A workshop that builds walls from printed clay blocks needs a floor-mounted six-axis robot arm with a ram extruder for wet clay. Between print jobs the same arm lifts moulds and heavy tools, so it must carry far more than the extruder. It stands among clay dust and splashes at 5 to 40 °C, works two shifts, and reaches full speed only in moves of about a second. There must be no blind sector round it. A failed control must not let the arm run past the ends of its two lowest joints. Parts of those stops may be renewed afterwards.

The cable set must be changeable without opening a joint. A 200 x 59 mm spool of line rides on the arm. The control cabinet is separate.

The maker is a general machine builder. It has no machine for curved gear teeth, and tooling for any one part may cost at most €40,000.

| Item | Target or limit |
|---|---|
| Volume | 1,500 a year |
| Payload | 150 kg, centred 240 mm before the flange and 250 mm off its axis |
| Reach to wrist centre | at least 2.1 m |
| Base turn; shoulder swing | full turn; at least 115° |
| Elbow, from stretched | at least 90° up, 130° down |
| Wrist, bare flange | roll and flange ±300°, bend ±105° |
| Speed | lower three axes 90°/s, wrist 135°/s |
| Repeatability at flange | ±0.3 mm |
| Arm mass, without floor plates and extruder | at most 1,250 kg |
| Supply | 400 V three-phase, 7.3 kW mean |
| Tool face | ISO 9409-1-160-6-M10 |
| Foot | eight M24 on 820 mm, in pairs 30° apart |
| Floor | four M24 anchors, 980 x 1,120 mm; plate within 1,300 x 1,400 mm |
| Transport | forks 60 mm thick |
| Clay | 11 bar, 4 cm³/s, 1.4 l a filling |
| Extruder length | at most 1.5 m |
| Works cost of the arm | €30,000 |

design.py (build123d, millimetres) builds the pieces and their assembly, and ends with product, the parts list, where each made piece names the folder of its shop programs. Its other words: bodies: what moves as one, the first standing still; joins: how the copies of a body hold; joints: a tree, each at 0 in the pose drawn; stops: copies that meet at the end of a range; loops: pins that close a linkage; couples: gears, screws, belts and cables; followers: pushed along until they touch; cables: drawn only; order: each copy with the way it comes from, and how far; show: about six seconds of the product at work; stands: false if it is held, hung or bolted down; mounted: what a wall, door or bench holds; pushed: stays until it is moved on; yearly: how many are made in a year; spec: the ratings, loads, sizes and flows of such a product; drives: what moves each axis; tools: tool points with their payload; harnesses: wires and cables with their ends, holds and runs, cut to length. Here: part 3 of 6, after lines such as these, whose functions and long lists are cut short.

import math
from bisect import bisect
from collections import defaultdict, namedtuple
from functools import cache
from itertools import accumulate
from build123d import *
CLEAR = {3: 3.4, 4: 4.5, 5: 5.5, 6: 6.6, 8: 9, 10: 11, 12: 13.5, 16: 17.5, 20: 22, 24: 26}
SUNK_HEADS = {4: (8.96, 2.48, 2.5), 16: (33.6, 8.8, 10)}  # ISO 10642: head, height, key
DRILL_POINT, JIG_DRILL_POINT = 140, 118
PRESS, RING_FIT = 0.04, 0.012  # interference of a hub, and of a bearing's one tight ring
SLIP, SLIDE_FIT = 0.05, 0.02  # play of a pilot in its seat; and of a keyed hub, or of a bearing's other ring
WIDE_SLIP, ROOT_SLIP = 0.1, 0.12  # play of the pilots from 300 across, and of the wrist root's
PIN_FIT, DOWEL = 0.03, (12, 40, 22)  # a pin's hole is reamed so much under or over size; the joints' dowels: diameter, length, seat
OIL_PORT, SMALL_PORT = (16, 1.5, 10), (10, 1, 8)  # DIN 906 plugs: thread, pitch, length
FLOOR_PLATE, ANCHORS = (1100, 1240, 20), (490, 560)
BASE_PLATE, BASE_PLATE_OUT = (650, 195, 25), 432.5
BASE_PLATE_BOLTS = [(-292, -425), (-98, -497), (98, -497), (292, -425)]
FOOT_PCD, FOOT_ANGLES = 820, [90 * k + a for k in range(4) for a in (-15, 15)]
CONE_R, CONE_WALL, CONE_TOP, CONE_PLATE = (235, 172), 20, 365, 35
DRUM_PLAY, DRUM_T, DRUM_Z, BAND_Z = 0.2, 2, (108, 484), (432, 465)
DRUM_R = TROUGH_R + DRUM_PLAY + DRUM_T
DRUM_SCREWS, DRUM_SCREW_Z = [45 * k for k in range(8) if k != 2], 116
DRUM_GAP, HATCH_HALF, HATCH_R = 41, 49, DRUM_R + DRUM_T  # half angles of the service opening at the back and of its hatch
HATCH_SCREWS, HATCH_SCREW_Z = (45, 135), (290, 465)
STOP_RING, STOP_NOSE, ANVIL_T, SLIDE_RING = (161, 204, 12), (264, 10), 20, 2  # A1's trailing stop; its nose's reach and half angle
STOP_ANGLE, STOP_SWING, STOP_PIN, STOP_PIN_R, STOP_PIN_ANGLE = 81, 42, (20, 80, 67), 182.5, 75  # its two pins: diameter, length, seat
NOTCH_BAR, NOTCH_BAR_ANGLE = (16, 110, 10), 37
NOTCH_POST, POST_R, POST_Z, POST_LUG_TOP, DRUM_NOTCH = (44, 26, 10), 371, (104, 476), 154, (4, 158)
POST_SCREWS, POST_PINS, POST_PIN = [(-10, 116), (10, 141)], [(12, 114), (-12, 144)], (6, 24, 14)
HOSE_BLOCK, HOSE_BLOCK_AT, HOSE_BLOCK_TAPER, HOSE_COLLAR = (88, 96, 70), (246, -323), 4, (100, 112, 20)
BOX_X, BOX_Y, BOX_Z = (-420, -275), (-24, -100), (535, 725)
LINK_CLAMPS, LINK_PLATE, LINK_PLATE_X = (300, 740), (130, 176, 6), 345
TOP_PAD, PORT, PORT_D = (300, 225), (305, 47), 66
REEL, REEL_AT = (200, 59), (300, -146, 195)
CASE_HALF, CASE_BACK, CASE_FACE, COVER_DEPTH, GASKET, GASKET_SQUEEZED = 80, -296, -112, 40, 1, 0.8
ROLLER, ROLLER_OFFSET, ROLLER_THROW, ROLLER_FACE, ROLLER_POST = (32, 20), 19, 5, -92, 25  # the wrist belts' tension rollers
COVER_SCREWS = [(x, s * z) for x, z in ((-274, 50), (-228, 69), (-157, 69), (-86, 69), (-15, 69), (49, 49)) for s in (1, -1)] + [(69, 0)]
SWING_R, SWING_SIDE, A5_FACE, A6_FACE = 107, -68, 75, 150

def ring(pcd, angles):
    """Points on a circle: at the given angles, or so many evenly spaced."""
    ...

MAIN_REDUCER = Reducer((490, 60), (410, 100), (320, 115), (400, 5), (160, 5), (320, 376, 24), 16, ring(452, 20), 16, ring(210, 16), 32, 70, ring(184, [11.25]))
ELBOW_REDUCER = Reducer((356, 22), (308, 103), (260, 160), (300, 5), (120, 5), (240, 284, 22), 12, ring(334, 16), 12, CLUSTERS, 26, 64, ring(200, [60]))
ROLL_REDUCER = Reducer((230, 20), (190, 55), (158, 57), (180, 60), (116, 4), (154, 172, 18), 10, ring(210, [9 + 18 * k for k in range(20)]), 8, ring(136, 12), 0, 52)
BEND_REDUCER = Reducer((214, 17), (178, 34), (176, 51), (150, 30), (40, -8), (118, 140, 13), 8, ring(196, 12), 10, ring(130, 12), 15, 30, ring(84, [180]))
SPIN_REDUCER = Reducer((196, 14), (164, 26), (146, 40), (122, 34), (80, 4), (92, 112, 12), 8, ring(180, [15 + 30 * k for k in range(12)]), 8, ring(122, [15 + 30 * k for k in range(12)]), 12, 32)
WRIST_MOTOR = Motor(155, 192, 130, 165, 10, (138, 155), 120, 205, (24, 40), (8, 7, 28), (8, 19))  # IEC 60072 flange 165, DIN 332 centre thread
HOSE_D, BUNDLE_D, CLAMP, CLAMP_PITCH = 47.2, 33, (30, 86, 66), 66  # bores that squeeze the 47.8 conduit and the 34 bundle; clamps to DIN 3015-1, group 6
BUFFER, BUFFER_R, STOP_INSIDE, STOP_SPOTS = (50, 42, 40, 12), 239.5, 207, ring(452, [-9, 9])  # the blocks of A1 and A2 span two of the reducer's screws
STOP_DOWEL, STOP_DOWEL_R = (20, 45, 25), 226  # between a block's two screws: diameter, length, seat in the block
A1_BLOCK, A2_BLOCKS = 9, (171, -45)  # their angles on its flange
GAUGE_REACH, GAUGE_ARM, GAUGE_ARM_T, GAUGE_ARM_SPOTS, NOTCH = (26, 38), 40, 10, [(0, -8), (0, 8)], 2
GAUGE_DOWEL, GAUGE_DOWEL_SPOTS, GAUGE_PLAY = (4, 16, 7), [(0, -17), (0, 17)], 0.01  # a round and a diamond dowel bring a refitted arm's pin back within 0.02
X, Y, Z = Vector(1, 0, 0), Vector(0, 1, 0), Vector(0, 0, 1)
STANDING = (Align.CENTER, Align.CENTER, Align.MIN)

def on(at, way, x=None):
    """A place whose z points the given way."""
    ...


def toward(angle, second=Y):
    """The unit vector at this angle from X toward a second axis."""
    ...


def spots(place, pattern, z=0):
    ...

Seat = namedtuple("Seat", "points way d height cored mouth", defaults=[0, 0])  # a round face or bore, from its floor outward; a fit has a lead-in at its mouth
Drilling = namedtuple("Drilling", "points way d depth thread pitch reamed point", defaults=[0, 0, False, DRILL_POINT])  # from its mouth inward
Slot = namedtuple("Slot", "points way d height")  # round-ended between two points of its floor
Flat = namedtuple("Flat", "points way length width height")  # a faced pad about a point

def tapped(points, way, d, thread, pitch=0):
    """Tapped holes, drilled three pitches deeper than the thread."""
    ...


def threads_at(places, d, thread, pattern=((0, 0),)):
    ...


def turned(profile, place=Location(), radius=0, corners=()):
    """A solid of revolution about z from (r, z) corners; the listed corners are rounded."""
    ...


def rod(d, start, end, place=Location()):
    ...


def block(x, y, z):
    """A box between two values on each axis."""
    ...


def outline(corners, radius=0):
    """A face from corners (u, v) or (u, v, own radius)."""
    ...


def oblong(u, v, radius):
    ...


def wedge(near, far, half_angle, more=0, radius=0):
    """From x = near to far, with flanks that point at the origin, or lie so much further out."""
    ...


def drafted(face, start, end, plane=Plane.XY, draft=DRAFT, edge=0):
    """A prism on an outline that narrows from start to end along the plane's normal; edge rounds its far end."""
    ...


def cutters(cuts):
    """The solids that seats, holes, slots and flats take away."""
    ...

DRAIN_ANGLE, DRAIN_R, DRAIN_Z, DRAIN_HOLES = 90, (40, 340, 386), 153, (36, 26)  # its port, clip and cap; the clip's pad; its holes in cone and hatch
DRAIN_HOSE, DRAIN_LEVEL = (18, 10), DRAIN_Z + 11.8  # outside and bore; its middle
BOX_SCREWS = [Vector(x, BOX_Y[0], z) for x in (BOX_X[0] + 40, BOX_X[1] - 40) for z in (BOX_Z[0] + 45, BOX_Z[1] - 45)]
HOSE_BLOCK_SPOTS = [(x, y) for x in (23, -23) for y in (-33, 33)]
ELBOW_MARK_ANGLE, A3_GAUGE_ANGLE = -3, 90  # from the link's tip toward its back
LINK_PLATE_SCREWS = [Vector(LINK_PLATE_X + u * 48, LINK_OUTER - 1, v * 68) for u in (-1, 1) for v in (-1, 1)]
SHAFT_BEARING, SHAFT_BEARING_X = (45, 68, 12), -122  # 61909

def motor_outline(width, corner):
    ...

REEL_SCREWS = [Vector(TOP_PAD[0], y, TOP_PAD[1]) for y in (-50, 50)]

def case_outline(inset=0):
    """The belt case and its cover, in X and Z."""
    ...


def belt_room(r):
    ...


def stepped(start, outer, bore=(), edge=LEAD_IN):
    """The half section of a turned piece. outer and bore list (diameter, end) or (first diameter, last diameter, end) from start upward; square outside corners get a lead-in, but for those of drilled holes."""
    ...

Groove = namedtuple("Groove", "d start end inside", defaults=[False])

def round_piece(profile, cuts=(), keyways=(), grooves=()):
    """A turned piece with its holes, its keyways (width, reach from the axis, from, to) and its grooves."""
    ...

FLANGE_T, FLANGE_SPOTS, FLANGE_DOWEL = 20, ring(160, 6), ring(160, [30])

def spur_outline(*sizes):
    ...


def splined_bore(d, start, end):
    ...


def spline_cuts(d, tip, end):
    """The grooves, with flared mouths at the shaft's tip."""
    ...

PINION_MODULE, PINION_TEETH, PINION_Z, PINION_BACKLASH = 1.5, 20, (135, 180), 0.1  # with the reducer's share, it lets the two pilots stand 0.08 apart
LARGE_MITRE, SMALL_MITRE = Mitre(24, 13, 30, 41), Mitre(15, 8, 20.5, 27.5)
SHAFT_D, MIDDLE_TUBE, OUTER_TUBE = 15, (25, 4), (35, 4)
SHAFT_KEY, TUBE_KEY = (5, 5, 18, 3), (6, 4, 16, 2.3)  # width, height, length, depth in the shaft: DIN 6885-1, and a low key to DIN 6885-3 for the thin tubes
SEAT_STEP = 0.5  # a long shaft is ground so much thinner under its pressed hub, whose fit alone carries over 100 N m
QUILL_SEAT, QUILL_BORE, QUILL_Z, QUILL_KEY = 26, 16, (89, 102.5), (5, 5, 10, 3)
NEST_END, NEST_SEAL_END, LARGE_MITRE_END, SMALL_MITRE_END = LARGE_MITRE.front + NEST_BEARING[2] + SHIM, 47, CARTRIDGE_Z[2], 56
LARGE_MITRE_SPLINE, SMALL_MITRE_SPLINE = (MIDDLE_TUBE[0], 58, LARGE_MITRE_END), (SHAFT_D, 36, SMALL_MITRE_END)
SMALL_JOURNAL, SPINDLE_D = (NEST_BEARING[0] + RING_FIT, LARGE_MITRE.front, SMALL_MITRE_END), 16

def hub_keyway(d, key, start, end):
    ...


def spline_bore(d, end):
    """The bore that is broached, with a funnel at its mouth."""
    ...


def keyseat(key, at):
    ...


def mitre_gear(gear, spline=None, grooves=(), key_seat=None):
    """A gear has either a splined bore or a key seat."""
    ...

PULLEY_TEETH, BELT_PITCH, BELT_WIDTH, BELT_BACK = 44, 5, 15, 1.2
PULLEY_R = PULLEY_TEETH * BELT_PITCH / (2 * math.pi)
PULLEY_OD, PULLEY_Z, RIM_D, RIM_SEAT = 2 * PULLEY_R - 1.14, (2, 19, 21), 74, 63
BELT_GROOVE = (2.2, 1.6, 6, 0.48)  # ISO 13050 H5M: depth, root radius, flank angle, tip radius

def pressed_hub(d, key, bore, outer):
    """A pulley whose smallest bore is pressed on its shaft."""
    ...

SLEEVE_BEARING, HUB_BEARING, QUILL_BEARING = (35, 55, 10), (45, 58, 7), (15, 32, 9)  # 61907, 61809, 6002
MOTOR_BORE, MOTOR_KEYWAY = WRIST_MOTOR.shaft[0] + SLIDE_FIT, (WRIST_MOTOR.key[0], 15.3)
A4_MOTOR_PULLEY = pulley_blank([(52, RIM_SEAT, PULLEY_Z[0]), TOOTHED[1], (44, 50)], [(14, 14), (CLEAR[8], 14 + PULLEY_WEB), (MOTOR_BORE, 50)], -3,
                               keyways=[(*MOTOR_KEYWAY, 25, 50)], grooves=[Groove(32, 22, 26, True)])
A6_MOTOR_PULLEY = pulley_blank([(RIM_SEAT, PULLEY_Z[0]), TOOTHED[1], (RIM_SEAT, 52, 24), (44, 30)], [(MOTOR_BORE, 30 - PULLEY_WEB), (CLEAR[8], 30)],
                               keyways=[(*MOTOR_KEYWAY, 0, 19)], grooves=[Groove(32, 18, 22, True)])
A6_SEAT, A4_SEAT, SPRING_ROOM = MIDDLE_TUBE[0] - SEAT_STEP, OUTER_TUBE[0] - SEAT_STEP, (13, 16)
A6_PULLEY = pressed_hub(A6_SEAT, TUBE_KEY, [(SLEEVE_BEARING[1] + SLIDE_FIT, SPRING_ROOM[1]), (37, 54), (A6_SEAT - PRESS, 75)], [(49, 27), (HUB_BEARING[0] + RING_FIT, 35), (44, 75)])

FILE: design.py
A4_PULLEY = pressed_hub(A4_SEAT, TUBE_KEY, [(HUB_BEARING[1] + SLIDE_FIT, 11), (54, 13), (47, 54), (A4_SEAT - PRESS, 78), (39.5, 90)], [(56, 74), (50, 78), (SHAFT_BEARING[0] + RING_FIT, 90)])
QUILL_PULLEY_Z, SHAFT_PULLEY_Z = LARGE_MITRE_END + 22, LARGE_MITRE_END + 45  # their outer faces
QUILL_PULLEY = pressed_hub(QUILL_SEAT, QUILL_KEY, [(QUILL_BEARING[1] - RING_FIT, QUILL_BEARING[2]), (QUILL_SEAT - PRESS, QUILL_PULLEY_Z - QUILL_Z[0])], [(36, QUILL_PULLEY_Z - QUILL_Z[0])])
SHAFT_PULLEY = pressed_hub(SHAFT_D, SHAFT_KEY, [(SHAFT_D - SLIP - PRESS, 23)], [(18.5, 23)])  # its keyway runs out through the short nose
PULLEY_RIM = stepped(0, [(RIM_D, PULLEY_Z[0])], [(RIM_SEAT, PULLEY_Z[0])], 0)


def belt_groove():
    """The +y half of the groove that lies on +x: the root's centre, the two ends of the flank, the centre of the tip's radius, and its end on the rim."""
    depth, root, flare, tip = BELT_GROOVE
    middle, along, across = X * (PULLEY_OD / 2 - depth + root), toward(flare), toward(flare + 90)
    start = middle + across * (root + tip)
    corner = start + along * (math.sqrt((PULLEY_OD / 2 - tip) ** 2 - start.dot(across) ** 2) - start.dot(along))
    return middle, middle + across * root, corner - across * tip, corner, corner.normalized() * PULLEY_OD / 2


def toothed_pulley(blank):
    middle, low, high, _, rim = belt_groove()
    with BuildPart() as pulley:
        add(round_piece(blank.profile, keyways=blank.keyways, grooves=blank.grooves))
        with BuildSketch(mode=Mode.PRIVATE) as groove:
            with BuildLine():
                Line(low, high)
                TangentArc(high, rim * 1.001, tangent=high - low)
                Line(rim * 1.001, X * RIM_D / 2)
                mirror(about=Plane.XZ)
                ThreePointArc(low, middle - X * BELT_GROOVE[1], (low.X, -low.Y))
            make_face()
        with BuildSketch(Plane.XY.offset(PULLEY_Z[0])):
            with PolarLocations(0, PULLEY_TEETH):
                add(groove.sketch)
        extrude(amount=PULLEY_Z[1] - PULLEY_Z[0], dir=Z, mode=Mode.SUBTRACT)
    return pulley.part


def make_a4_motor_pulley():
    return toothed_pulley(A4_MOTOR_PULLEY)


def make_a6_motor_pulley():
    return toothed_pulley(A6_MOTOR_PULLEY)


def make_a4_pulley():
    return toothed_pulley(A4_PULLEY)


def make_a6_pulley():
    return toothed_pulley(A6_PULLEY)


def make_quill_pulley():
    return toothed_pulley(QUILL_PULLEY)


def make_shaft_pulley():
    return toothed_pulley(SHAFT_PULLEY)


def make_pulley_rim():
    return round_piece(PULLEY_RIM)

SLEEVE_FLOOR = WRIST_MOTOR.shaft[1] + 1  # only the sleeve's mouth bears on the motor's shaft
MOTOR_SLEEVE = stepped(4, [(40, 20), (SLEEVE_BEARING[0] + RING_FIT, 31), (34, 68)], [(MOTOR_BORE, SLEEVE_FLOOR), (SHAFT_D - SEAT_STEP - PRESS, 68)])
MOTOR_SLEEVE_KEYWAYS = [(*MOTOR_KEYWAY, 4, 37), hub_keyway(SHAFT_D - SEAT_STEP, SHAFT_KEY, SLEEVE_FLOOR, 68)]
MOTOR_SLEEVE_CUTS = [Drilling([(17, 0, 36)], X, 9, 7)]


def make_motor_sleeve():
    return round_piece(MOTOR_SLEEVE, MOTOR_SLEEVE_CUTS, MOTOR_SLEEVE_KEYWAYS)


# ---------------------------------------------------------------- shafts of ground shafting
Shaft = namedtuple("Shaft", "d wall reliefs spline key key_at grooves")  # reliefs: what is ground off each end, as runs of (depth, z)
POINT = 0.45


def drive_shaft(d, wall, hub, tip, spline, seat, key, step=SEAT_STEP, grooves=()):
    """A keyed seat at z = hub, and a spline at z = tip."""
    s = math.copysign(1, tip - hub)
    reliefs = [[(POINT, hub), (step / 2, hub + s), (step / 2, hub + s * seat), (0, hub + s * (seat + 1))], [(0, tip - 2 * s), (POINT, tip)]]
    return Shaft(d, wall, reliefs, (tip, tip - s * spline), key, Vector((d - step) / 2 - key[3], 0, hub + s * (key[2] / 2 + 3)), grooves)


# As the wrist slides on, its pilot enters first, then the splines of A4, A6 and A5 one after the other, each found by turning its shaft.
A4_TUBE = drive_shaft(*OUTER_TUBE, -145, 600, 47, 23, TUBE_KEY)
A6_TUBE_ENDS = (-169, 715)
A6_TUBE = drive_shaft(*MIDDLE_TUBE, *A6_TUBE_ENDS, 33, 21, TUBE_KEY)
A5_SHAFT = drive_shaft(SHAFT_D, 0, -198, 737, 20, 26, SHAFT_KEY)
# The cross shaft is one piece with its small gear, and runs in the 61905 and a 6002. Its pulley is pressed on until it leaves the two no end play.
CROSS_ROUNDS = [SMALL_JOURNAL, (SHAFT_D - SLIDE_FIT, SMALL_MITRE_END, QUILL_PULLEY_Z), (SHAFT_D - SLIP, QUILL_PULLEY_Z, SHAFT_PULLEY_Z)]
CROSS_START_HOLE = (11, SMALL_MITRE.front + 3)  # its diameter and floor; the gear's recess is bored from it
# The pivot shaft is located by its 6002, whose inner ring lies between a circlip and the pressed pulley.
SHORT_CLIP_Z = QUILL_PULLEY_Z - QUILL_BEARING[2]
SHORT_CLIP_GROOVE = Groove(14.3, SHORT_CLIP_Z - 1, SHORT_CLIP_Z + 0.1)  # DIN 471
PIVOT_SHAFT = drive_shaft(SHAFT_D, 0, SHAFT_PULLEY_Z, -72, 29, 23, SHAFT_KEY, SLIP, [SHORT_CLIP_GROOVE])
SHAFT_KEY_AT = PIVOT_SHAFT.key_at  # both short shafts take the same pulley
# The A5 shaft runs in two oil-filled sintered bushes, pressed to the shoulders of reamed seats in the A6 tube. Over the 564 between them it would whirl at 5700 rpm, 1.9 times its top speed.
# Each bears 6 N at 4.7 m/s at most, a sixteenth of what it may without fresh oil.
STEADY_BUSH, STEADY_PLAY, STEADY_DEPTH = (SHAFT_D, 18, 20), 0.05, 170
STEADY_MOUTHS = [on(Z * z, way) for z, way in zip(A6_TUBE_ENDS, (-Z, Z))]
STEADY_CUTS = [cut for mouth in STEADY_MOUTHS for cut in (
    Drilling([mouth.position], Plane(mouth).z_dir, STEADY_BUSH[1] + 0.25, STEADY_DEPTH - STEADY_BUSH[2] - 2, point=JIG_DRILL_POINT),
    Drilling([mouth.position], Plane(mouth).z_dir, STEADY_BUSH[1] - PIN_FIT, STEADY_DEPTH, reamed=True, point=JIG_DRILL_POINT))]


def shaft_cuts(shaft):
    return [keyseat(shaft.key, shaft.key_at), *spline_cuts(shaft.d, *shaft.spline)]


def splined_shaft(shaft):
    outer = [(shaft.d / 2 - depth, z) for run in shaft.reliefs for depth, z in run]
    bore = shaft.wall and shaft.d / 2 - shaft.wall
    return round_piece([*outer, (bore, outer[-1][1]), (bore, outer[0][1])], shaft_cuts(shaft), grooves=shaft.grooves)


def make_a4_tube():
    return splined_shaft(A4_TUBE)


def make_a5_shaft():
    return splined_shaft(A5_SHAFT)


def make_a6_tube():
    return drilled(splined_shaft(A6_TUBE), STEADY_CUTS)


def make_cross_shaft():
    return mitre_gear(SMALL_MITRE, key_seat=keyseat(SHAFT_KEY, SHAFT_KEY_AT))


def make_pivot_shaft():
    return splined_shaft(PIVOT_SHAFT)


# ================================================================ plates and sheet
def plate(face, thickness, holes=()):
    """A flat piece on z = 0 with its cut holes (diameter, spots)."""
    with BuildPart() as piece:
        with BuildSketch():
            add(face)
            for d, pattern in holes:
                with Locations(*pattern):
                    Circle(d / 2, mode=Mode.SUBTRACT)
        extrude(amount=thickness)
    return piece.part


def drilled(blank, cuts):
    with BuildPart() as piece:
        add(blank)
        add(cutters(cuts), mode=Mode.SUBTRACT)
    return piece.part


def panel(width, height, radius):
    return oblong((-width / 2, width / 2), (-height / 2, height / 2), radius)


def grid(u, v):
    return list(dict.fromkeys((a * u, b * v) for a in (-1, 1) for b in (-1, 1)))


BASE_PLATES = [Pos(0, 0, FLOOR_PLATE[2]) * Rot(0, 0, 90 * k) for k in range(4)]
FLOOR_PLATE_CUTS = [tapped([p for place in BASE_PLATES for p in spots(place, BASE_PLATE_BOLTS)], Z, 20, 25)]
BASE_PLATE_CUTS = [tapped(spots(Pos(0, 0, BASE_PLATE[2]), ring(FOOT_PCD, FOOT_ANGLES[-2:])), Z, 24, 31)]


def floor_plate_blank():
    return plate(panel(*FLOOR_PLATE[:2], 10), FLOOR_PLATE[2], [(CLEAR[24], grid(*ANCHORS))])


def make_floor_plate():
    return drilled(floor_plate_blank(), FLOOR_PLATE_CUTS)


def base_plate_blank():
    return plate(panel(*BASE_PLATE[:2], 5).moved(Pos(0, -BASE_PLATE_OUT)), BASE_PLATE[2], [(CLEAR[20], BASE_PLATE_BOLTS)])


def make_base_plate():
    return drilled(base_plate_blank(), BASE_PLATE_CUTS)


def make_stop_ring():
    """It lies between the cone and the reducer's case. The column's buffers take its nose along until the slots' ends meet the pins, so A1 stops after more than a turn"""
    with BuildPart() as stop:
        with BuildSketch() as plan:
            Circle(STOP_RING[1])
            add(wedge(STOP_RING[0], *STOP_NOSE))
            fillet(plan.vertices().filter_by(lambda v: STOP_RING[0] < v.X < STOP_RING[1] and abs(v.Y) > 1), 5)
            Circle(STOP_RING[0], mode=Mode.SUBTRACT)
            for angle in (STOP_PIN_ANGLE, 360 - STOP_PIN_ANGLE):
                SlotArc(Edge.make_circle(STOP_PIN_R, Plane.XY, angle - STOP_SWING, angle + STOP_SWING), STOP_PIN[0] + 1, mode=Mode.SUBTRACT)
        extrude(amount=STOP_RING[2])
    return stop.part


def make_stop_anvil():
    """One is welded on each side of the ring's nose, so that a buffer meets it with its whole face"""
    return plate(wedge(STOP_RING[1] + 8, STOP_NOSE[0] - 5, STOP_NOSE[1]), ANVIL_T)


# Height, half angle, the height of its buffers, and the bar's width. The link's is narrower, so that its corners pass 9 inside the column's cast bore.
STOP_BLOCKS = {"A1 buffer block": (70, 15, 45, 50), "A2 buffer block": (50, 13.5, 25, 50), "Link stop": (35, 15.5, 0, 45)}
STOP_SINK = 15


def buffer_seats(piece):
    _, half, z, _ = STOP_BLOCKS[piece]
    return [on(toward(s * half) * BUFFER_R + Z * z, toward(s * (90 + half))) for s in (-1, 1) if z]


def stop_block_cuts(piece):
    height = STOP_BLOCKS[piece][0]
    heads = spots(Pos(), STOP_SPOTS, height - STOP_SINK)
    return [Seat(heads, Z, 26, STOP_SINK), Drilling(heads, Z, CLEAR[16], height - STOP_SINK + 1), Drilling([(STOP_DOWEL_R, 0, height)], Z, STOP_DOWEL[0] - PIN_FIT, height + 1, reamed=True),
            *threads_at(buffer_seats(piece), 10, 15)]


def stop_block(piece):
    height, half, _, width = STOP_BLOCKS[piece]
    return drilled(plate(wedge(STOP_INSIDE, STOP_INSIDE + width, half), height), stop_block_cuts(piece))


def make_a1_buffer_block():
    return stop_block("A1 buffer block")


def make_a2_buffer_block():
    return stop_block("A2 buffer block")


def make_link_stop():
    return stop_block("Link stop")


GAUGE_ARM_CUTS = [Drilling(spots(Pos(), GAUGE_ARM_SPOTS, GAUGE_ARM_T), Z, CLEAR[6], GAUGE_ARM_T + 1), tapped([(GAUGE_ARM, 0, GAUGE_ARM_T)], Z, 12, GAUGE_ARM_T + 2, 1),
                  Drilling(spots(Pos(), GAUGE_DOWEL_SPOTS, GAUGE_ARM_T), Z, GAUGE_DOWEL[0] + GAUGE_PLAY, GAUGE_ARM_T + 2, reamed=True)]


def gauge_arm_blank():
    side = [(-8, 22), (8, 22), (GAUGE_ARM + 10, 9)]
    return plate(outline([*side, *[(u, -v) for u, v in side[::-1]]], 4), GAUGE_ARM_T)


def make_gauge_arm():
    """It holds a gauge cartridge across a joint."""
    return drilled(gauge_arm_blank(), GAUGE_ARM_CUTS)


def make_notch_bar():
    """A1's notch lies in its top edge, at y = 0."""
    half, height, thickness = NOTCH_BAR[0] / 2, *NOTCH_BAR[1:]
    return plate(outline([(-half, 0), (-NOTCH, 0), (0, -NOTCH), (NOTCH, 0), (half, 0), (half, -height), (-half, -height)]), thickness)


NOTCH_POST_CUTS = [Drilling(spots(Pos(), POST_SCREWS, NOTCH_POST[2]), Z, CLEAR[8], NOTCH_POST[2] + 1),
                   Drilling(spots(Pos(), POST_PINS, NOTCH_POST[2]), Z, POST_PIN[0] - PIN_FIT, NOTCH_POST[2] + 2, reamed=True)]


def notch_post_blank():
    foot, top, thickness = NOTCH_POST
    side = [(foot / 2, POST_Z[0]), (foot / 2, POST_LUG_TOP, 0), (top / 2, POST_Z[1])]
    return plate(outline([*side, *[(-u, *rest) for u, *rest in side[::-1]]], 3), thickness)


def make_notch_post():
    """Its pins are tight in post and base, and it stays on when the drum is taken off"""
    return drilled(notch_post_blank(), NOTCH_POST_CUTS)


def make_slide_ring():
    """What the stop ring turns on"""
    with BuildPart() as slide:
        with BuildSketch():
            Circle(CONE_R[1] - 1)
            Circle(STOP_RING[0] - 0.5, mode=Mode.SUBTRACT)
        extrude(amount=SLIDE_RING)
    return slide.part


HOLDER_SPOTS = grid(30, 0)
LINK_PLATE_CUTS = [tapped(spots(Pos(0, 0, LINK_PLATE[2]), HOLDER_SPOTS), Z, 6, 8)]


def link_plate_blank():
    return plate(panel(*LINK_PLATE[:2], 8), LINK_PLATE[2], [(CLEAR[10], [(p.X - LINK_PLATE_X, p.Z) for p in LINK_PLATE_SCREWS])])


def make_link_plate():
    return drilled(link_plate_blank(), LINK_PLATE_CUTS)


def make_cover_gasket():
    return plate(case_outline() - belt_room(61), GASKET, [(CLEAR[6], COVER_SCREWS)])


DRUM_HOLE, CLINCH_HOLE = 8, 6.4
DRUM_HOLES = [*[(DRUM_HOLE, a, DRUM_SCREW_Z) for a in DRUM_SCREWS], *[(CLINCH_HOLE, a, z) for a in HATCH_SCREWS for z in HATCH_SCREW_Z]]  # diameter, angle, height
HATCH_HOLES = [(d, a + 180, z) for a in HATCH_SCREWS for d, z in ((DRUM_HOLE, DRUM_SCREW_Z), *[(CLEAR[6], z) for z in HATCH_SCREW_Z])] + [(DRAIN_HOLES[1], DRAIN_ANGLE + 180, DRAIN_LEVEL)]
BAND_GAP, HATCH_WINDOW = HATCH_HALF + 1, (19, 215, 405)  # the window behind the connector box: half angle, from, to


def rolled(radius, thickness, heights, half_gap, holes=()):
    """A shell about z that is open toward +y."""
    with BuildPart() as shell:
        with BuildSketch(Plane(origin=(0, 0, 0), x_dir=toward(90 + half_gap), z_dir=toward(half_gap))):
            add(oblong((radius - thickness, radius), heights, 0))
        revolve(axis=Axis.Z, revolution_arc=360 - 2 * half_gap)
        for d, angle, z in holes:
            add(rod(d, radius - 2 * thickness, radius + 1, on(Z * z, toward(angle))), mode=Mode.SUBTRACT)
    return shell.part


def make_drum():
    with BuildPart() as drum:
        add(rolled(DRUM_R, DRUM_T, DRUM_Z, DRUM_GAP, DRUM_HOLES))
        add(rolled(DRUM_R + 1, DRUM_T + 2, (0, DRUM_NOTCH[1]), 180 - DRUM_NOTCH[0]), rotation=(0, 0, NOTCH_BAR_ANGLE + 90), mode=Mode.SUBTRACT)  # round the notch post's lug
    return drum.part


def make_drum_hatch():
    with BuildPart() as hatch:
        add(rolled(HATCH_R, DRUM_T, DRUM_Z, 180 - HATCH_HALF, HATCH_HOLES))
        add(rolled(HATCH_R + 1, DRUM_T + 2, HATCH_WINDOW[1:], 180 - HATCH_WINDOW[0]), mode=Mode.SUBTRACT)
    return hatch.part


def make_drum_band():
    return rolled(HATCH_R, DRUM_T, BAND_Z, BAND_GAP)


# The connector box behind the drum: a tray whose back lies on z = 0
TRAY, TRAY_AT, TRAY_BEND, TRAY_WINDOW, TRAY_SPOTS = (300, 220), (0, 500, 310), 2, (236, 156), grid(132, 92)
TRAY_SIDE = TRAY_AT[1] - math.sqrt(HATCH_R ** 2 - (TRAY[0] / 2 - DRUM_T) ** 2)
PLATE_T, MOTOR_SOCKET_AT, DATA_SOCKET_AT, SOCKET_SPOTS = 5, (-30, 20), (85, -45), grid(65, 16)
PLATE_STUDS = [on((90, 55, PLATE_T), Z), on((-85, -50, 0), -Z)]  # earth, outside and inside
CONNECTOR_PLATE_CUTS = [tapped(spots(Pos(*MOTOR_SOCKET_AT, PLATE_T), SOCKET_SPOTS), Z, 4, 7), tapped([(*DATA_SOCKET_AT, PLATE_T)], Z, 20, 8, 1.5), *threads_at(PLATE_STUDS, 8, 8)]


def flange(start, height, length, t, r):
    """A flange bent up from the edge x = start of a sheet on z = 0."""
    with BuildPart() as bent:
        with BuildSketch(Plane.XZ):
            add(outline([(start - 1, 0), (start + r + t, 0, r + t), (start + r + t, height), (start + r, height), (start + r, t, r), (start - 1, t)]))
        extrude(amount=length / 2, both=True)
    return bent.part


def make_connector_box():
    flat = [size - 2 * (TRAY_BEND + DRUM_T) for size in TRAY]
    with BuildPart() as tray:
        add(plate(panel(*flat, 0) - panel(*TRAY_WINDOW, 10), DRUM_T, [(CLINCH_HOLE, TRAY_SPOTS)]))
        for k in range(4):
            add(flange(flat[k % 2] / 2, TRAY_SIDE, flat[1 - k % 2] - 4, DRUM_T, TRAY_BEND), rotation=(0, 0, 90 * k))
        for side in (1, -1):
            add(rod(2 * HATCH_R, flat[1] / 2, TRAY[1], on((0, 0, TRAY_AT[1]), Y * side)), mode=Mode.SUBTRACT)
    return tray.part


def connector_plate_blank():
    return plate(panel(TRAY[0] - 10, TRAY[1] - 10, 6) - panel(112, 35, 3).moved(Pos(*MOTOR_SOCKET_AT)), PLATE_T, [(CLEAR[5], TRAY_SPOTS)])


def make_connector_plate():
    return drilled(connector_plate_blank(), CONNECTOR_PLATE_CUTS)


BRACKET_T, BRACKET_WIDTH, BRACKET_START, BRACKET_LEG = 5, 45, -74, 55
BRACKET_BEND = -REEL_AT[1] - 2 * BRACKET_T - 0.5
BRACKET_HOLE, AXLE_HOLE = TOP_PAD[1] + BRACKET_T - REEL_AT[2], 8.3
BRACKET_SWING = 2  # a slot under the screw next to the spool lets the bracket be aimed so far each way about the other one


def bracket_strip(end):
    """The flat bar with its hole and its slot."""
    slotted, pivot = (-p.Y for p in REEL_SCREWS)
    with BuildSketch() as strip:
        add(oblong((BRACKET_START, end), (-BRACKET_WIDTH / 2, BRACKET_WIDTH / 2), 0))
        with Locations((pivot, 0)):
            Circle(CLEAR[10] / 2, mode=Mode.SUBTRACT)
        with Locations((slotted, 0)):
            SlotOverall(10.2 + 2 * (slotted - pivot) * math.sin(math.radians(BRACKET_SWING)), CLEAR[10], rotation=90, mode=Mode.SUBTRACT)
    return strip.face()


def make_reel_bracket():
    """It lies upside down: x toward the reel, z toward the forearm."""
    with BuildPart() as bracket:
        add(plate(bracket_strip(BRACKET_BEND), BRACKET_T))
        add(flange(BRACKET_BEND, BRACKET_LEG, BRACKET_WIDTH, BRACKET_T, BRACKET_T))
        add(rod(AXLE_HOLE, 0, 200, on(Z * BRACKET_HOLE, X)), mode=Mode.SUBTRACT)
    return bracket.part


# The flat bar goes on beyond the spool and carries the perforated plate, through whose holes the line runs off.
# The spool's axle clamps it to the bracket, through a spacer on which the spool runs
GUIDE_REACH, GUIDE_PLATE_AT, GUIDE_PLATE_SKEW, GUIDE_SPOTS = 84, 67, 20, grid(0, 14)
GUIDE_PLATE, GUIDE_PLATE_T, GUIDE_HOLES = ((-12, 12), (-62, 50), 20), 2, (7, 25, 4, 12)  # its flat leg across and along, and its flange; holes: diameter, pitch, count, height
GUIDE_PLATE_SEAT = Pos(-GUIDE_PLATE_AT, 0) * Rot(0, 180, 0) * Rot(0, 0, GUIDE_PLATE_SKEW)
GUIDE_ARM_CUTS = [tapped(spots(GUIDE_PLATE_SEAT, GUIDE_SPOTS), -Z, 6, BRACKET_T + 2)]


def make_guide_arm():
    """It lies upside down, with x toward the reel."""
    with BuildPart() as arm:
        add(plate(oblong((-GUIDE_REACH, 0), (-BRACKET_WIDTH / 2, BRACKET_WIDTH / 2), 0), BRACKET_T))
        add(flange(0, BRACKET_LEG, BRACKET_WIDTH, BRACKET_T, BRACKET_T))
        add([rod(AXLE_HOLE, 0, 20, on(Z * BRACKET_HOLE, X)), *cutters(GUIDE_ARM_CUTS)], mode=Mode.SUBTRACT)
    return arm.part


def guide_hole_places():
    _, pitch, count, _ = GUIDE_HOLES
    return [sum(GUIDE_PLATE[1]) / 2 + pitch * (k - (count - 1) / 2) for k in range(count)]


def make_perforated_plate():
    across, along, height = GUIDE_PLATE
    with BuildPart() as angle:
        add(plate(oblong(across, along, 0), GUIDE_PLATE_T, [(CLEAR[6], GUIDE_SPOTS)]))
        with Locations((0, sum(along) / 2)):
            add(flange(across[1], height, along[1] - along[0], GUIDE_PLATE_T, GUIDE_PLATE_T))
        add([rod(GUIDE_HOLES[0], 0, 30, on((0, y, GUIDE_HOLES[3]), X)) for y in guide_hole_places()], mode=Mode.SUBTRACT)
    return angle.part


HOSE_WAY, HOSE_BLOCK_STOCK = 42, 2  # the harness comes in from the cable cover and turns upward
HOSE_BLOCK_CUTS = [cut for z, side in ((0, -Z), (HOSE_BLOCK[2], Z)) for cut in (
    Flat([Z * z], side, HOSE_BLOCK[0] + 8, HOSE_BLOCK[1] + 8, HOSE_BLOCK_STOCK + 1), Drilling(spots(Pos(), HOSE_BLOCK_SPOTS, z), side, CLEAR[6], HOSE_BLOCK[2] / 2 + 1))]


def conduit_block_casting():
    top = HOSE_BLOCK[2] + HOSE_BLOCK_STOCK
    with BuildSketch() as passage:
        SlotCenterPoint((-HOSE_BLOCK[0] / 2, 0), (2, 0), HOSE_WAY + 4)
    with BuildPart() as casting:
        add(drafted(panel(*HOSE_BLOCK[:2], 12), top, -HOSE_BLOCK_STOCK, draft=HOSE_BLOCK_TAPER))
        add(drafted(passage.face(), -HOSE_BLOCK_STOCK, top), mode=Mode.SUBTRACT)
    return casting.part


def make_conduit_block():
    """It stands at the skirt's edge and carries the conduit's foot."""
    return drilled(conduit_block_casting(), HOSE_BLOCK_CUTS)


HOSE_COLLAR_CUTS = [Drilling(spots(Pos(), HOSE_BLOCK_SPOTS[:2], HOSE_COLLAR[2]), Z, CLEAR[6], HOSE_COLLAR[2] + 1)]


def conduit_collar_blank():
    length, width, thickness = HOSE_COLLAR
    return plate(outline([(0.2, -width / 2), (length / 2, -width / 2, 12), (length / 2, width / 2, 12), (0.2, width / 2)]), thickness, [(HOSE_D, [(0, 0)])])


def make_conduit_collar():
    """One half of the split flange that grips the conduit's end on top of the block."""
    return drilled(conduit_collar_blank(), HOSE_COLLAR_CUTS)


# ---------------------------------------------------------------- resolver box: its floor lies on z = 0
BOX = (BOX_X[1] - BOX_X[0], BOX_Z[1] - BOX_Z[0], BOX_Y[0] - BOX_Y[1])
BOX_WALL, LID_SPOTS, AIR_SPOTS = 7, grid(BOX[0] / 2 - 10, BOX[1] / 2 - 9), grid(0, 22)
BOARD, BOARD_X, BOARD_Z, BOARD_SPOTS = (82, 150, 1.6), -20, 18, [(x, y) for x in (-35, 14) for y in (-69, 69)]
GLAND_PITCH, BOARD_PORTS = 21, ["data", "A1", "A2", "A3", "A4", "A5", "A6"]
DATA_CORES = [("+24V", "red"), ("GND", "blue"), ("TX_P", "white"), ("TX_N", "brown"), ("RX_P", "green"), ("RX_N", "yellow")]
RESOLVER_CORES = [("EXC_P", "white"), ("EXC_N", "brown"), ("SIN_P_{}", "green"), ("SIN_N_{}", "yellow"), ("COS_P_{}", "grey"), ("COS_N_{}", "pink"), ("TEMP_{}", "red"), ("GND", "blue")]
GLANDS = [Vector(BOX[0] / 2 - 2.5, GLAND_PITCH * k, 23) for k in range(-3, 4)]
ENTRY, ENTRY_SEAT, ENTRY_SPOTS = (30, 180, 17), on(GLANDS[3], X), grid(0, 82)  # the split frame that grips the seven cables, over a slot that their plugs pass
BOX_SPOTS = [(p.X - sum(BOX_X) / 2, p.Z - sum(BOX_Z) / 2) for p in BOX_SCREWS]
BOX_CUTS = [Flat([(0, 0, 0)], -Z, 160, 200, 3), Flat([(0, 0, BOX[2])], Z, 160, 200, 3), tapped(spots(Pos(0, 0, BOX[2]), LID_SPOTS), Z, 5, 13),
            Seat(spots(Pos(0, 0, BOX_WALL - 1), BOX_SPOTS), Z, 16, 2), Drilling(spots(Pos(), BOX_SPOTS), -Z, CLEAR[6], BOX_WALL),
            Seat(spots(Pos(BOARD_X, 0, BOARD_Z), BOARD_SPOTS), Z, 16, 3), tapped(spots(Pos(BOARD_X, 0, BOARD_Z), BOARD_SPOTS), Z, 3, 8),
            Slot(spots(ENTRY_SEAT, grid(0, 78)), X, ENTRY[0] + 2, 3), Slot([p - X * 8 for p in GLANDS[::6]], X, 14, 8), *threads_at([ENTRY_SEAT], 5, 10, ENTRY_SPOTS)]


def box_outside():
    return drafted(panel(*BOX[:2], 10), BOX[2] + 2, -2, edge=4)


def box_core():
    with BuildPart() as core:
        add(drafted(panel(BOX[0] - 2 * BOX_WALL, BOX[1] - 2 * BOX_WALL, 8), BOX[2] + 2, BOX_WALL, edge=3))
        with Locations(*LID_SPOTS):
            Cone(10, 8, BOX[2] + 3, align=STANDING, mode=Mode.SUBTRACT)
        with Locations(*spots(Pos(BOARD_X, 0), BOARD_SPOTS)):
            Cone(6, 5, BOARD_Z + 2, align=STANDING, mode=Mode.SUBTRACT)
    return core.part


def make_resolver_box():
    with BuildPart() as box:
        add(box_outside())
        add(box_core(), mode=Mode.SUBTRACT)
        add(cutters(BOX_CUTS), mode=Mode.SUBTRACT)
    return box.part


BOX_LID_CUTS = [tapped(spots(Pos(0, 0, PLATE_T), AIR_SPOTS), Z, 5, 7)]
LID_GASKET, LID_GASKET_HOLE = 1.5, 10.5


def make_lid_gasket():
    """Closed-cell foam under the whole lid, so that it shuts the air unit's screw holes too. Washers in its holes leave it two thirds as thick"""
    return plate(panel(*BOX[:2], 10), LID_GASKET, [(LID_GASKET_HOLE, LID_SPOTS)])


def box_lid_blank():
    return plate(panel(*BOX[:2], 10), PLATE_T, [(CLEAR[5], LID_SPOTS)])


def make_box_lid():
    return drilled(box_lid_blank(), BOX_LID_CUTS)


def make_resolver_board():
    return plate(panel(*BOARD[:2], 0), BOARD[2], [(3.2, BOARD_SPOTS)])


# ================================================================ extruder: z up its axis, from the flange's centre
ADAPTER_T, RAM_X, RAIL, RAIL_Z = 14, 68, (108, 28, 6), (-495, 250)  # the rail ends above the end cap's screws: the cap comes off for refilling, and the piston for cleaning, with the tube in place
CLAY_TUBE, CLAY_TUBE_Z, CAP_SCREWS_Z, BAND_CLAMPS = (76, 6), (-520, 73), (-507, 60), (-126, -472)
JACK_Z, WORM_AT, GUARD, GUARD_TOP, GUARD_TURN, RAM_STROKE = (85, 167), (45, -40, 126), (30, 2), 775, 40, 495
CLAY_BORE = CLAY_TUBE[0] - 2 * CLAY_TUBE[1]
# The tube's ends are bored wider, so that the O-rings pass the screws' holes untouched and enter by a cone of 15 degrees
CLAY_MOUTH, MOUTH_DEPTH = CLAY_BORE + 2, (19, 22.7)
CLAY_TUBE_PROFILE = stepped(CLAY_TUBE_Z[0], [(CLAY_TUBE[0], CLAY_TUBE_Z[1])], [(CLAY_MOUTH, CLAY_TUBE_Z[0] + MOUTH_DEPTH[0]), (CLAY_MOUTH, CLAY_BORE, CLAY_TUBE_Z[0] + MOUTH_DEPTH[1]),
                            (CLAY_BORE, CLAY_TUBE_Z[1] - MOUTH_DEPTH[1]), (CLAY_BORE, CLAY_MOUTH, CLAY_TUBE_Z[1] - MOUTH_DEPTH[0]), (CLAY_MOUTH, CLAY_TUBE_Z[1])], 0)
CAP_SCREW = (8, 6, 9, 13, 3.1)  # DIN 923 M6: shoulder and its length, thread's length, head. Eight shoulders press the tube with 11 MPa at work and 16 at the stall
ADAPTER_SPOTS, RAIL_SPOTS, JACK_SPOTS, CAP_SPOTS = [p for p in FLANGE_SPOTS if abs(p[1]) > 1], grid(50, 36), [(u, v) for u in (-14, 30) for v in (-20, 20)], ring(48, [45, 135, 225, 315])
ADAPTER = stepped(-6, [(100 - SLIP, 0), (204, ADAPTER_T)], [(60, ADAPTER_T)], 1)
ADAPTER_CUTS = [Drilling(spots(Pos(0, 0, ADAPTER_T), ADAPTER_SPOTS), Z, CLEAR[10], ADAPTER_T + 0.5), tapped(spots(Pos(0, 0, ADAPTER_T), RAIL_SPOTS), Z, 6, 16),
                Drilling(spots(Pos(0, 0, ADAPTER_T), FLANGE_DOWEL), Z, 10.03, ADAPTER_T + 2, reamed=True)]
RAIL_BACK = on((0, 0, 0), X)
RAIL_CUTS = [Drilling([*spots(RAIL_BACK, RAIL_SPOTS), *spots(RAIL_BACK * Pos(WORM_AT[2], 0), JACK_SPOTS), *[(0, 0, z) for z in BAND_CLAMPS]], -X, CLEAR[6], RAIL[2] + 1)]
CAP_ANGLES = [22.5 + 45 * k for k in range(8)]
CLAY_TUBE_CUTS = [Drilling([toward(a) * CLAY_TUBE[0] / 2 + Z * z], toward(a), CAP_SCREW[0] + 0.1, CLAY_TUBE[1] + 1) for z in CAP_SCREWS_Z for a in CAP_ANGLES]
TOP_CAP = stepped(53, [(CLAY_BORE - 0.4, CLAY_MOUTH - 0.4, 55), (CLAY_MOUTH - 0.4, CLAY_TUBE_Z[1]), (80, JACK_Z[0])], [(20, JACK_Z[0])])
NOZZLE_TIP, NOZZLE_SEAT, NOZZLE_THREAD = -571, -553, (16, 20)
END_CAP = stepped(NOZZLE_SEAT, [(28, 38, -530), (38, 66, -523), (CLAY_TUBE[0], CLAY_TUBE_Z[0]), (CLAY_MOUTH - 0.4, -502), (CLAY_BORE - 0.4, -486)], [(14, -515), (14, 52, -486)])
END_CAP_CUTS, TOP_CAP_CUTS = ([tapped([toward(a) * CLAY_MOUTH / 2 + Z * z], toward(a), 6, 11) for a in CAP_ANGLES] for z in CAP_SCREWS_Z)
TOP_CAP_CUTS += [Drilling(spots(Pos(0, 0, JACK_Z[0]), CAP_SPOTS), Z, CLEAR[5], 33), Drilling([(0, -40, JACK_Z[0] - 6)], -Y, 4, 32)]  # the second vents the room behind the piston
NOZZLE_SOCKET = tapped([(0, 0, NOZZLE_SEAT)], -Z, NOZZLE_THREAD[0], NOZZLE_THREAD[1] + 4)
NOZZLE_END = NOZZLE_SEAT + NOZZLE_THREAD[1]
NOZZLE = stepped(NOZZLE_TIP, [(9, 21, NOZZLE_SEAT - 2), (21, NOZZLE_SEAT), (NOZZLE_THREAD[0], NOZZLE_END)], [(6, NOZZLE_END)], 0.3)
# Grooves: diameter, from, to. The first two squeeze an O-ring 54.5 x 5.3 by 15 per cent; the third is the thread's relief
PISTON_GROOVE, CAP_GROOVE, NOZZLE_GROOVE = Groove(55, 23, 30), Groove(55, -497, -490), Groove(13, NOZZLE_SEAT, NOZZLE_SEAT + 4)
PISTON_Z = (10, 42)
GUARD_CUTS = [Drilling([(s * GUARD[0] / 2, 0, JACK_Z[1] + 14)], X * s, CLEAR[3], GUARD[1] + 1) for s in (1, -1)]
PISTON = stepped(PISTON_Z[0], [(CLAY_BORE - 0.5, PISTON_Z[1])], [(13, 17), (CLEAR[6], 27), (16.2, PISTON_Z[1])], 1)


def make_extruder_adapter():
    return round_piece(ADAPTER, ADAPTER_CUTS)


def make_extruder_rail():
    width, depth, wall = RAIL
    with BuildPart() as rail:
        with BuildSketch(Plane.XY.offset(RAIL_Z[0])):
            add(oblong((0, depth), (-width / 2, width / 2), 0))
            add(oblong((wall, depth), (wall - width / 2, width / 2 - wall), 0), mode=Mode.SUBTRACT)
        extrude(amount=RAIL_Z[1] - RAIL_Z[0])
        add(cutters(RAIL_CUTS), mode=Mode.SUBTRACT)
    return rail.part


def make_clay_tube():
    return round_piece(CLAY_TUBE_PROFILE, CLAY_TUBE_CUTS)


def make_top_cap():
    return round_piece(TOP_CAP, TOP_CAP_CUTS)


def make_end_cap():
    return round_piece(END_CAP, [NOZZLE_SOCKET, *END_CAP_CUTS], grooves=[CAP_GROOVE])


def make_nozzle():
    return round_piece(NOZZLE, grooves=[NOZZLE_GROOVE])


def make_piston():
    return round_piece(PISTON, grooves=[PISTON_GROOVE])


def make_screw_guard():
    with BuildPart() as guard:
        with BuildSketch(Plane.XY.offset(JACK_Z[1])):
            Rectangle(GUARD[0], GUARD[0])
            Rectangle(GUARD[0] - 2 * GUARD[1], GUARD[0] - 2 * GUARD[1], mode=Mode.SUBTRACT)
        extrude(amount=GUARD_TOP - JACK_Z[1])
        add(cutters(GUARD_CUTS), mode=Mode.SUBTRACT)
    return guard.part


# ================================================================ bought parts
SOCKET_HEAD = {3: (5.5, 2.5), 4: (7, 3), 5: (8.5, 4), 6: (10, 5), 8: (13, 6), 10: (16, 8), 12: (18, 10), 16: (24, 14)}  # ISO 4762: head, key
BUTTON_HEAD = {5: (9.5, 2.75, 3), 6: (10.5, 3.3, 4)}  # ISO 7380: head, height, key
HEX_HEAD = {20: (30, 12.5), 24: (36, 15)}  # ISO 4017
WASHER = {5: (5.3, 10, 1), 8: (8.4, 24, 2), 10: (10.5, 20, 2), 12: (13, 24, 2.5), 16: (17, 30, 3), 20: (21, 50, 6), 24: (25, 44, 4)}  # ISO 7089, 300 HV; for M8, ISO 7093; for M20, DIN 6340


def hexagon(flats, start, end):
    with BuildPart() as prism:
        with BuildSketch(Plane.XY.offset(start)):
            RegularPolygon(flats / 2, 6, major_radius=False)
        extrude(amount=end - start)
    return prism.part


def joined(solids, hollows=()):
    with BuildPart() as part:
        add(solids)
        if hollows:
            add(hollows, mode=Mode.SUBTRACT)
    return part.part


def sleeve(bore, outside, start, end):
    return round_piece([(bore / 2, start), (outside / 2, start), (outside / 2, end), (bore / 2, end)])


def thread(male, d, pitch, start, end):
    return {"male": male, "d": d, "pitch": pitch, "from": list(start), "to": list(end)}

def make_screw(standard, d, length):
    shank = [(0, -length), (d / 2 - 0.6, -length), (d / 2, 0.6 - length), (d / 2, 0)]
    if standard == "ISO4017":
        return joined([turned([*shank, (0, 0)]), hexagon(HEX_HEAD[d][0], 0, HEX_HEAD[d][1])])
    if standard == "ISO7380":
        head, high, key = BUTTON_HEAD[d]
        return joined([turned([*shank, (head / 2, 0), (head / 2, 0.2 * high), (0.3 * head, high), (0, high)])], [hexagon(key, 0.3 * high, high)])
    if standard == "ISO10642":
        head, high, key = SUNK_HEADS[d]
        return joined([turned([*shank[:3], (d / 2, -high), (head / 2, 0), (0, 0)])], [hexagon(key, -key / 2, 0)])
    head, key = SOCKET_HEAD[d]
    return joined([turned([*shank, (head / 2, 0), (head / 2, 0.9 * d), (head / 2 - 0.1 * d, d), (0, d)])], [hexagon(key, 0.45 * d, d)])


def make_pin(d, length):
    cone = min(2, d / 6)
    return turned(stepped(0, [(d - cone, d, cone), (d, length - cone), (d, d - cone, length)]))


def make_diamond_pin(d, length, seat):
    """Its head bears on two lands across x, and leaves play toward the joint's other fit."""
    land = d / 10
    with BuildPart() as dowel:
        add(make_pin(d, length))
        add(sleeve(0.7 * d, 2 * d, seat - 0.5, seat + 1), mode=Mode.SUBTRACT)
        with BuildSketch(Plane.XY.offset(seat)):
            Circle(d)
            add(outline([(s * u, s * v) for s in (1, -1) for u, v in ((land, -d / 2), (0.4 * d, 0), (land, d / 2))]), mode=Mode.SUBTRACT)
        extrude(amount=length - seat, mode=Mode.SUBTRACT)
    return dowel.part


def make_key(width, height, length):
    """A DIN 6885 A key: its floor on z = 0, its length along x."""
    with BuildPart() as key:
        with BuildSketch():
            SlotOverall(length, width)
        extrude(amount=height)
        chamfer(key.faces().filter_by(Axis.Z).edges(), 0.3)
    return key.part


def make_bearing_ring(size, outer):
    bore, outside, width = size
    split = bore + 0.32 * (outside - bore)
    race = lambda play: [(split + 2 * play, 0.3 * width - play), (split + 0.4 * (outside - bore) + 2 * play, 0.7 * width + play), (split + 2 * play, width)]
    return round_piece(stepped(0, [(outside, width)], race(0.04), 0.3) if outer else stepped(0, race(0), [(bore, width)], 0.3))


def make_circlip(groove, thickness, width, lug, gap, hole):
    """It lies on its groove's floor, and thins toward its two lugs."""
    r, out = groove.d / 2, -1 if groove.inside else 1
    with BuildPart() as clip:
        with BuildSketch():
            rims = [Face(Wire.make_circle(r)), Face(Wire.make_circle(r + 0.8 * out * width)).moved(Pos(-0.2 * out * width, 0))][::out]
            add(rims[1] - rims[0])
            eyes = ring(2 * r + out * lug, [s * math.degrees((gap + lug) / (2 * r + out * lug)) for s in (-1, 1)])
            with Locations(*eyes):
                Circle(0.48 * lug)
                Circle(hole / 2, mode=Mode.SUBTRACT)
            Rectangle(2 * r, gap + 1, align=(Align.MIN, Align.CENTER), mode=Mode.SUBTRACT)
        extrude(amount=thickness)
    return clip.part


def make_wave_spring(bore, outside, thickness, height):
    """A washer with four waves."""
    rims = [Edge.make_spline([toward(360 * k / 32) * d / 2 + Z * (height - thickness) * (1 + math.cos(k * math.pi / 4)) / 2 for k in range(32)], periodic=True) for d in (bore, outside)]
    return joined([Solid.extrude(Face.make_surface_from_curves(*rims), Z * thickness)])


BELT_TOOTH = [(-1.92, -0.56), (-1.62, -0.69), (-1.49, -0.99), (0, -2.62), (1.49, -0.99), (1.62, -0.69), (1.92, -0.56)]  # ISO 13050 H5M, from the pitch line: fillet, tooth and fillet


def make_belt(centres, roller):
    """A 5M belt round two like pulleys, at the origin and at x = centres; a roller may press in the back of its upper strand."""
    wheels = [(Vector(), PULLEY_R), (X * centres, PULLEY_R)] + [(Vector(centres / 2, ROLLER_OFFSET), -ROLLER[0] / 2 - BELT_BACK)] * roller
    spans = list(zip(wheels, wheels[1:] + wheels[:1]))
    normals = [math.degrees(math.atan2((b - a).Y, (b - a).X) + math.asin((ra - rb) / (b - a).length)) - 90 for (a, ra), (b, rb) in spans]

    def course(height):
        """Strands and wraps in turn, so far outside the pitch line."""
        edges = []
        for ((a, ra), (b, rb)), onto, off in zip(spans, normals, normals[1:] + normals[:1]):
            wrap = (off - onto) % math.copysign(360, rb)
            edges += [Edge.make_line(a + toward(onto) * (ra + height), b + toward(onto) * (rb + height)), Edge.make_three_point_arc(*[b + toward(onto + wrap * k / 2) * (rb + height) for k in range(3)])]
        return edges
    pitch_line = course(0)
    run = [0, *accumulate(edge.length for edge in pitch_line)]

    def at(s, height):
        k = bisect(run, s := s % run[-1]) - 1
        t = (s - run[k]) / pitch_line[k].length
        return pitch_line[k] @ t + (pitch_line[k] % t).cross(Z) * height
    count = round(run[-1] / BELT_PITCH)
    with BuildPart() as belt:
        teeth = [[at((k - count // 4) * BELT_PITCH + u, h) for u, h in BELT_TOOTH] for k in range(count)]
        inside = Wire([edge for tooth, onward in zip(teeth, teeth[1:] + teeth[:1]) for edge in (*[Edge.make_three_point_arc(*tooth[k:k + 3]) for k in (0, 2, 4)], Edge.make_line(tooth[-1], onward[0]))])
        extrude(Face(Wire(course(BELT_BACK)), [inside]), amount=BELT_WIDTH, dir=Z)
    return belt.part


def make_roller_hub():
    """The eccentric, with its screw's hole and the socket that it is turned by."""
    return joined([turned(stepped(0, [(22, 6), (26, ROLLER[1] - 5), (22, ROLLER[1] + 1)], edge=0))], [rod(CLEAR[6], 0, 30, Pos(ROLLER_THROW, 0)), hexagon(4, ROLLER[1] - 4, 30).moved(Pos(-7, 0))])


def make_roller_rim():
    return round_piece(stepped(0.5, [(ROLLER[0], ROLLER[1] + 0.5)], [(22.1, 5.95), (26.1, ROLLER[1] - 4.95), (22.1, ROLLER[1] + 0.5)], 0.3))


# ---------------------------------------------------------------- cycloidal reducers, without their lobes and pins
FLANGE_RING = (3, 2.3)  # the O-ring under a reducer's flange, and its groove's depth
INPUT_SEAL = (ROLL_REDUCER.shaft, 68, 8)  # A4's hollow reducer is a closed unit, with a lip seal at each end of its carrier and of its input shaft


def on_rim(d, angle, z):
    return on(toward(angle) * d / 2 + Z * z, toward(angle), Z)


CASE_PORTS = {"A3": [on_rim(ELBOW_REDUCER.body[0], a, 50) for a in (180, 270)], "A4": [on_rim(ROLL_REDUCER.flange[0], a, 10) for a in (90, 180)]}  # with the forearm level: filler beside the axis, and drain
CARRIER_PORT = Pos(toward(-DRAIN_ANGLE) * DRAIN_R[0] + Z * (MAIN_REDUCER.nose[1] + MAIN_REDUCER.spigot[1]))
NOTCHES = {"A3": on_rim(ELBOW_REDUCER.body[0], 90 + A3_GAUGE_ANGLE, 93), "A4": on_rim(ROLL_REDUCER.body[0], 180, 43), "A5": on_rim(BEND_REDUCER.body[0], 90, 30), "A6": on_rim(SPIN_REDUCER.nose[0], -90, 33)}


def notch(axis):
    return [Solid.extrude(Plane.YZ.offset(-4) * outline([(-NOTCH - 1, 1), (0, -NOTCH), (NOTCH + 1, 1)]), X * 8).moved(NOTCHES[axis])] if axis in NOTCHES else []


def reducer_stack(unit):
    """Along the axis: the back, the discs' room from and to, the seal's start."""
    lip = 0.35 * unit.bearing[2]
    back, seal = -unit.pilot[1], unit.body[1] - lip
    return back, back + 2 + lip * (unit is ROLL_REDUCER) + unit.bearing[2], seal - unit.bearing[2], seal


def input_seals(unit):
    """Their places, with the oil side toward the discs."""
    back, _, _, seal = reducer_stack(unit)
    return [on(Z * back, Z), on(Z * seal, -Z)] if unit is ROLL_REDUCER else []


def reducer_posts(unit):
    return (ring(0.72 * unit.bearing[0], 8), 0.13 * unit.bearing[0]) if unit.out_depth else (unit.out_spots, 14)


def pin_ring(unit):
    return 0.6 * unit.bearing[1] + 0.4 * unit.bearing[0]


def make_reducer_case(unit, axis):
    back, first, last, _ = reducer_stack(unit)
    profile = stepped(back, [(unit.pilot[0] - (WIDE_SLIP if unit.pilot[0] >= 300 else SLIP), 0), unit.flange, unit.body], [(unit.bearing[1], first), (pin_ring(unit), last), (unit.bearing[1], unit.body[1])], 0.8)
    groove = sleeve(unit.pilot[0] + 4, unit.pilot[0] + 12, 0, FLANGE_RING[1])
    holes = [rod(SMALL_PORT[0], -36, 0, place) for place in CASE_PORTS.get(axis, ())]
    holes += [rod(STOP_DOWEL[0] + PIN_FIT, 0, unit.flange[1], Pos(*p)) for p in ring(2 * STOP_DOWEL_R, [A1_BLOCK, *A2_BLOCKS]) if unit is MAIN_REDUCER]
    return joined([turned(profile)], [groove, *holes, *notch(axis), *[rod(CLEAR[unit.case_screw], 0, unit.flange[1], Pos(*p)) for p in unit.case_spots]])


def make_o_ring(bore, cord):
    return joined([Solid.make_torus((bore + cord) / 2, cord / 2)])


def make_reducer_carrier(unit, axis):
    back, first, last, seal = reducer_stack(unit)
    (posts, post_d), face, (spigot, rise) = reducer_posts(unit), unit.nose[1], unit.spigot
    front = [(unit.bearing[0] - 0.06, unit.body[1] + 1), unit.nose] + [(spigot - SLIP, face + rise)] * (rise > 0)
    holes = [rod(unit.out_screw, face - unit.out_depth - 1, face, Pos(*p)) if unit.out_depth else rod(CLEAR[unit.out_screw], back, face, Pos(*p)) for p in unit.out_spots]
    holes += [rod(unit.shaft + 0.1, back, seal + 1 if unit.out_depth else face + rise)] + [rod(spigot, face + rise, face)] * (rise < 0)
    holes += [*notch(axis), *[rod(DOWEL[0] + PIN_FIT, face - DOWEL[1] + DOWEL[2] - 1, face, Pos(*p)) for p in unit.dowel], *[rod(OIL_PORT[0], last - face - rise, 0, CARRIER_PORT)] * (unit is MAIN_REDUCER)]
    holes += [rod(INPUT_SEAL[1], -20, INPUT_SEAL[2], place) for place in input_seals(unit)]
    rear = stepped(back, [(unit.bearing[0] + 5, back + 1.9), (unit.bearing[0] - 0.06, first)], edge=0)
    return joined([turned(rear), turned(stepped(last, front)), *[rod(post_d, first, last, Pos(*p)) for p in posts]], holes)


def disc_width(unit):
    _, first, last, _ = reducer_stack(unit)
    return (last - first) / 2


def make_reducer_disc(unit):
    posts, post_d = reducer_posts(unit)
    return joined([sleeve(unit.shaft + 10, pin_ring(unit) - 1, 0.5, disc_width(unit) - 0.5)], [rod(post_d + 2.4, 0, 50, Pos(*p)) for p in posts])


def make_reducer_input(unit):
    """The shaft with its two eccentrics."""
    back, first, last, seal = reducer_stack(unit)
    solids = [rod(unit.shaft, back, seal), *[rod(unit.shaft + 7, 0.1, disc_width(unit) - 0.1, Pos(1.2 - 2.4 * k, 0, first + k * disc_width(unit))) for k in (0, 1)]]
    if unit is SPIN_REDUCER:
        stub = LARGE_MITRE_SPLINE[1] + 2 - A6_FACE, LARGE_MITRE_END - A6_FACE
        return joined([*solids, rod(unit.shaft, stub[1], back), rod(LARGE_MITRE_SPLINE[0], *stub)], cutters(spline_cuts(LARGE_MITRE_SPLINE[0], stub[0], stub[1] - 0.5)))
    if unit in (BEND_REDUCER, ROLL_REDUCER):
        d, end = (SHAFT_D, 0) if unit is BEND_REDUCER else (OUTER_TUBE[0], seal)
        return joined(solids, [turned(stepped(-end, spline_bore(d, -back), edge=0), Rot(180, 0, 0)), splined_bore(d, back, end)])
    return joined(solids, [Solid.extrude(spur_outline(PINION_MODULE, PINION_TEETH, -0.08, 0.3).moved(Pos(0, 0, back)), Z * (seal - back))])


# ---------------------------------------------------------------- servomotors: the shaft along +z from the flange's face, the sockets on +x
MOTOR_FLANGE_T, SOCKET_RISE, SOCKET_NOSE, PLUG_LENGTH = 14, 20, 18, 68


def motor_rooms(motor):
    """Diameter, back and front of the stator, the brake and the resolver."""
    width, length = motor.body
    return (width - 22, 52 - length, -26), (width - 50, 44 - motor.brake - length, 44 - length), (56, 20 - motor.length, 42 - motor.length)


def motor_sockets(motor):
    """Where the power and the resolver socket stand."""
    return Vector(motor.body[0] / 2, -36, 20 - motor.body[1]), Vector(motor.body[0] / 2, 0, 27 - motor.length)


def make_motor_case(motor):
    width, length = motor.body
    corners = ring(motor.pcd, [45, 135, 225, 315])
    octagon = lambda flats, cut: outline([(s * u, s * v) for s in (1, -1) for u, v in ((flats / 2, cut - flats / 2), (flats / 2, flats / 2 - cut), (flats / 2 - cut, flats / 2), (cut - flats / 2, flats / 2))])
    with BuildPart() as case:
        with BuildSketch():
            add(motor_outline(motor.flange, motor.corner))
            with Locations(*corners):
                Circle(CLEAR[motor.screw] / 2 + 0.4, mode=Mode.SUBTRACT)
        extrude(amount=-MOTOR_FLANGE_T)
        for start, end, less in ((MOTOR_FLANGE_T, 38, 0), (38, length - 40, 3), (length - 40, length, 0)):
            with BuildSketch(Plane.XY.offset(-start)):
                add(octagon(width - less, 12))
                with Locations(*corners):
                    Circle(motor.screw + 4, mode=Mode.SUBTRACT)
            extrude(amount=start - end)
        add(drafted(octagon(motor.cap, 0.24 * motor.cap), -length, -motor.length, edge=4))
        add([rod(motor.pilot - SLIP, 0, 3.5), rod(36, -motor.length, -motor.length - 14), rod(30, -30, 0, on(motor_sockets(motor)[1], X))])
        # The type plate, the screws of the end shield and of the cap, and the plug in the lifting thread
        add(block((0.24 * motor.cap, 0.42 * motor.cap), (-0.24 * motor.cap, 0.24 * motor.cap), (-motor.length - 0.6, -motor.length)))
        heads = [*[on((*p, 7 - length), -Z) for p in ring(1.1 * width, [30, 120, 210, 300])],
                 *[on((*p, 22 - motor.length), -Z) for p in ring(1.02 * motor.cap, [45, 135, 225, 315])]]
        add([rod(12, 0, 30, place) for place in heads], mode=Mode.SUBTRACT)
        add([joined([rod(SOCKET_HEAD[5][0], 0, 5)], [hexagon(SOCKET_HEAD[5][1], 2, 5)]).moved(place) for place in heads])
        add(rod(17, -1, 1.5, on((width / 2, -20, -26), X)))
        add([*[rod(*room) for room in motor_rooms(motor)], rod(motor.shaft[0] + 3.1, 14 - motor.length, 4), *[rod(20, -8, 0, on(p, X)) for p in motor_sockets(motor)]], mode=Mode.SUBTRACT)
    return case.part


def make_motor_rotor(motor):
    (d, length), (bore, back, front) = motor.shaft, motor_rooms(motor)[0]
    key = make_key(*motor.key).moved(on((d / 2 + 3 - motor.key[1], 0, length / 2), X))
    return joined([turned(stepped(16 - motor.length, [(d + 3, back + 0.2), (0.6 * bore - 1, front - 0.2), (d + 3, 4), (d, length)])), key], [rod(motor.centre[0], length - motor.centre[1] - 2, length)])
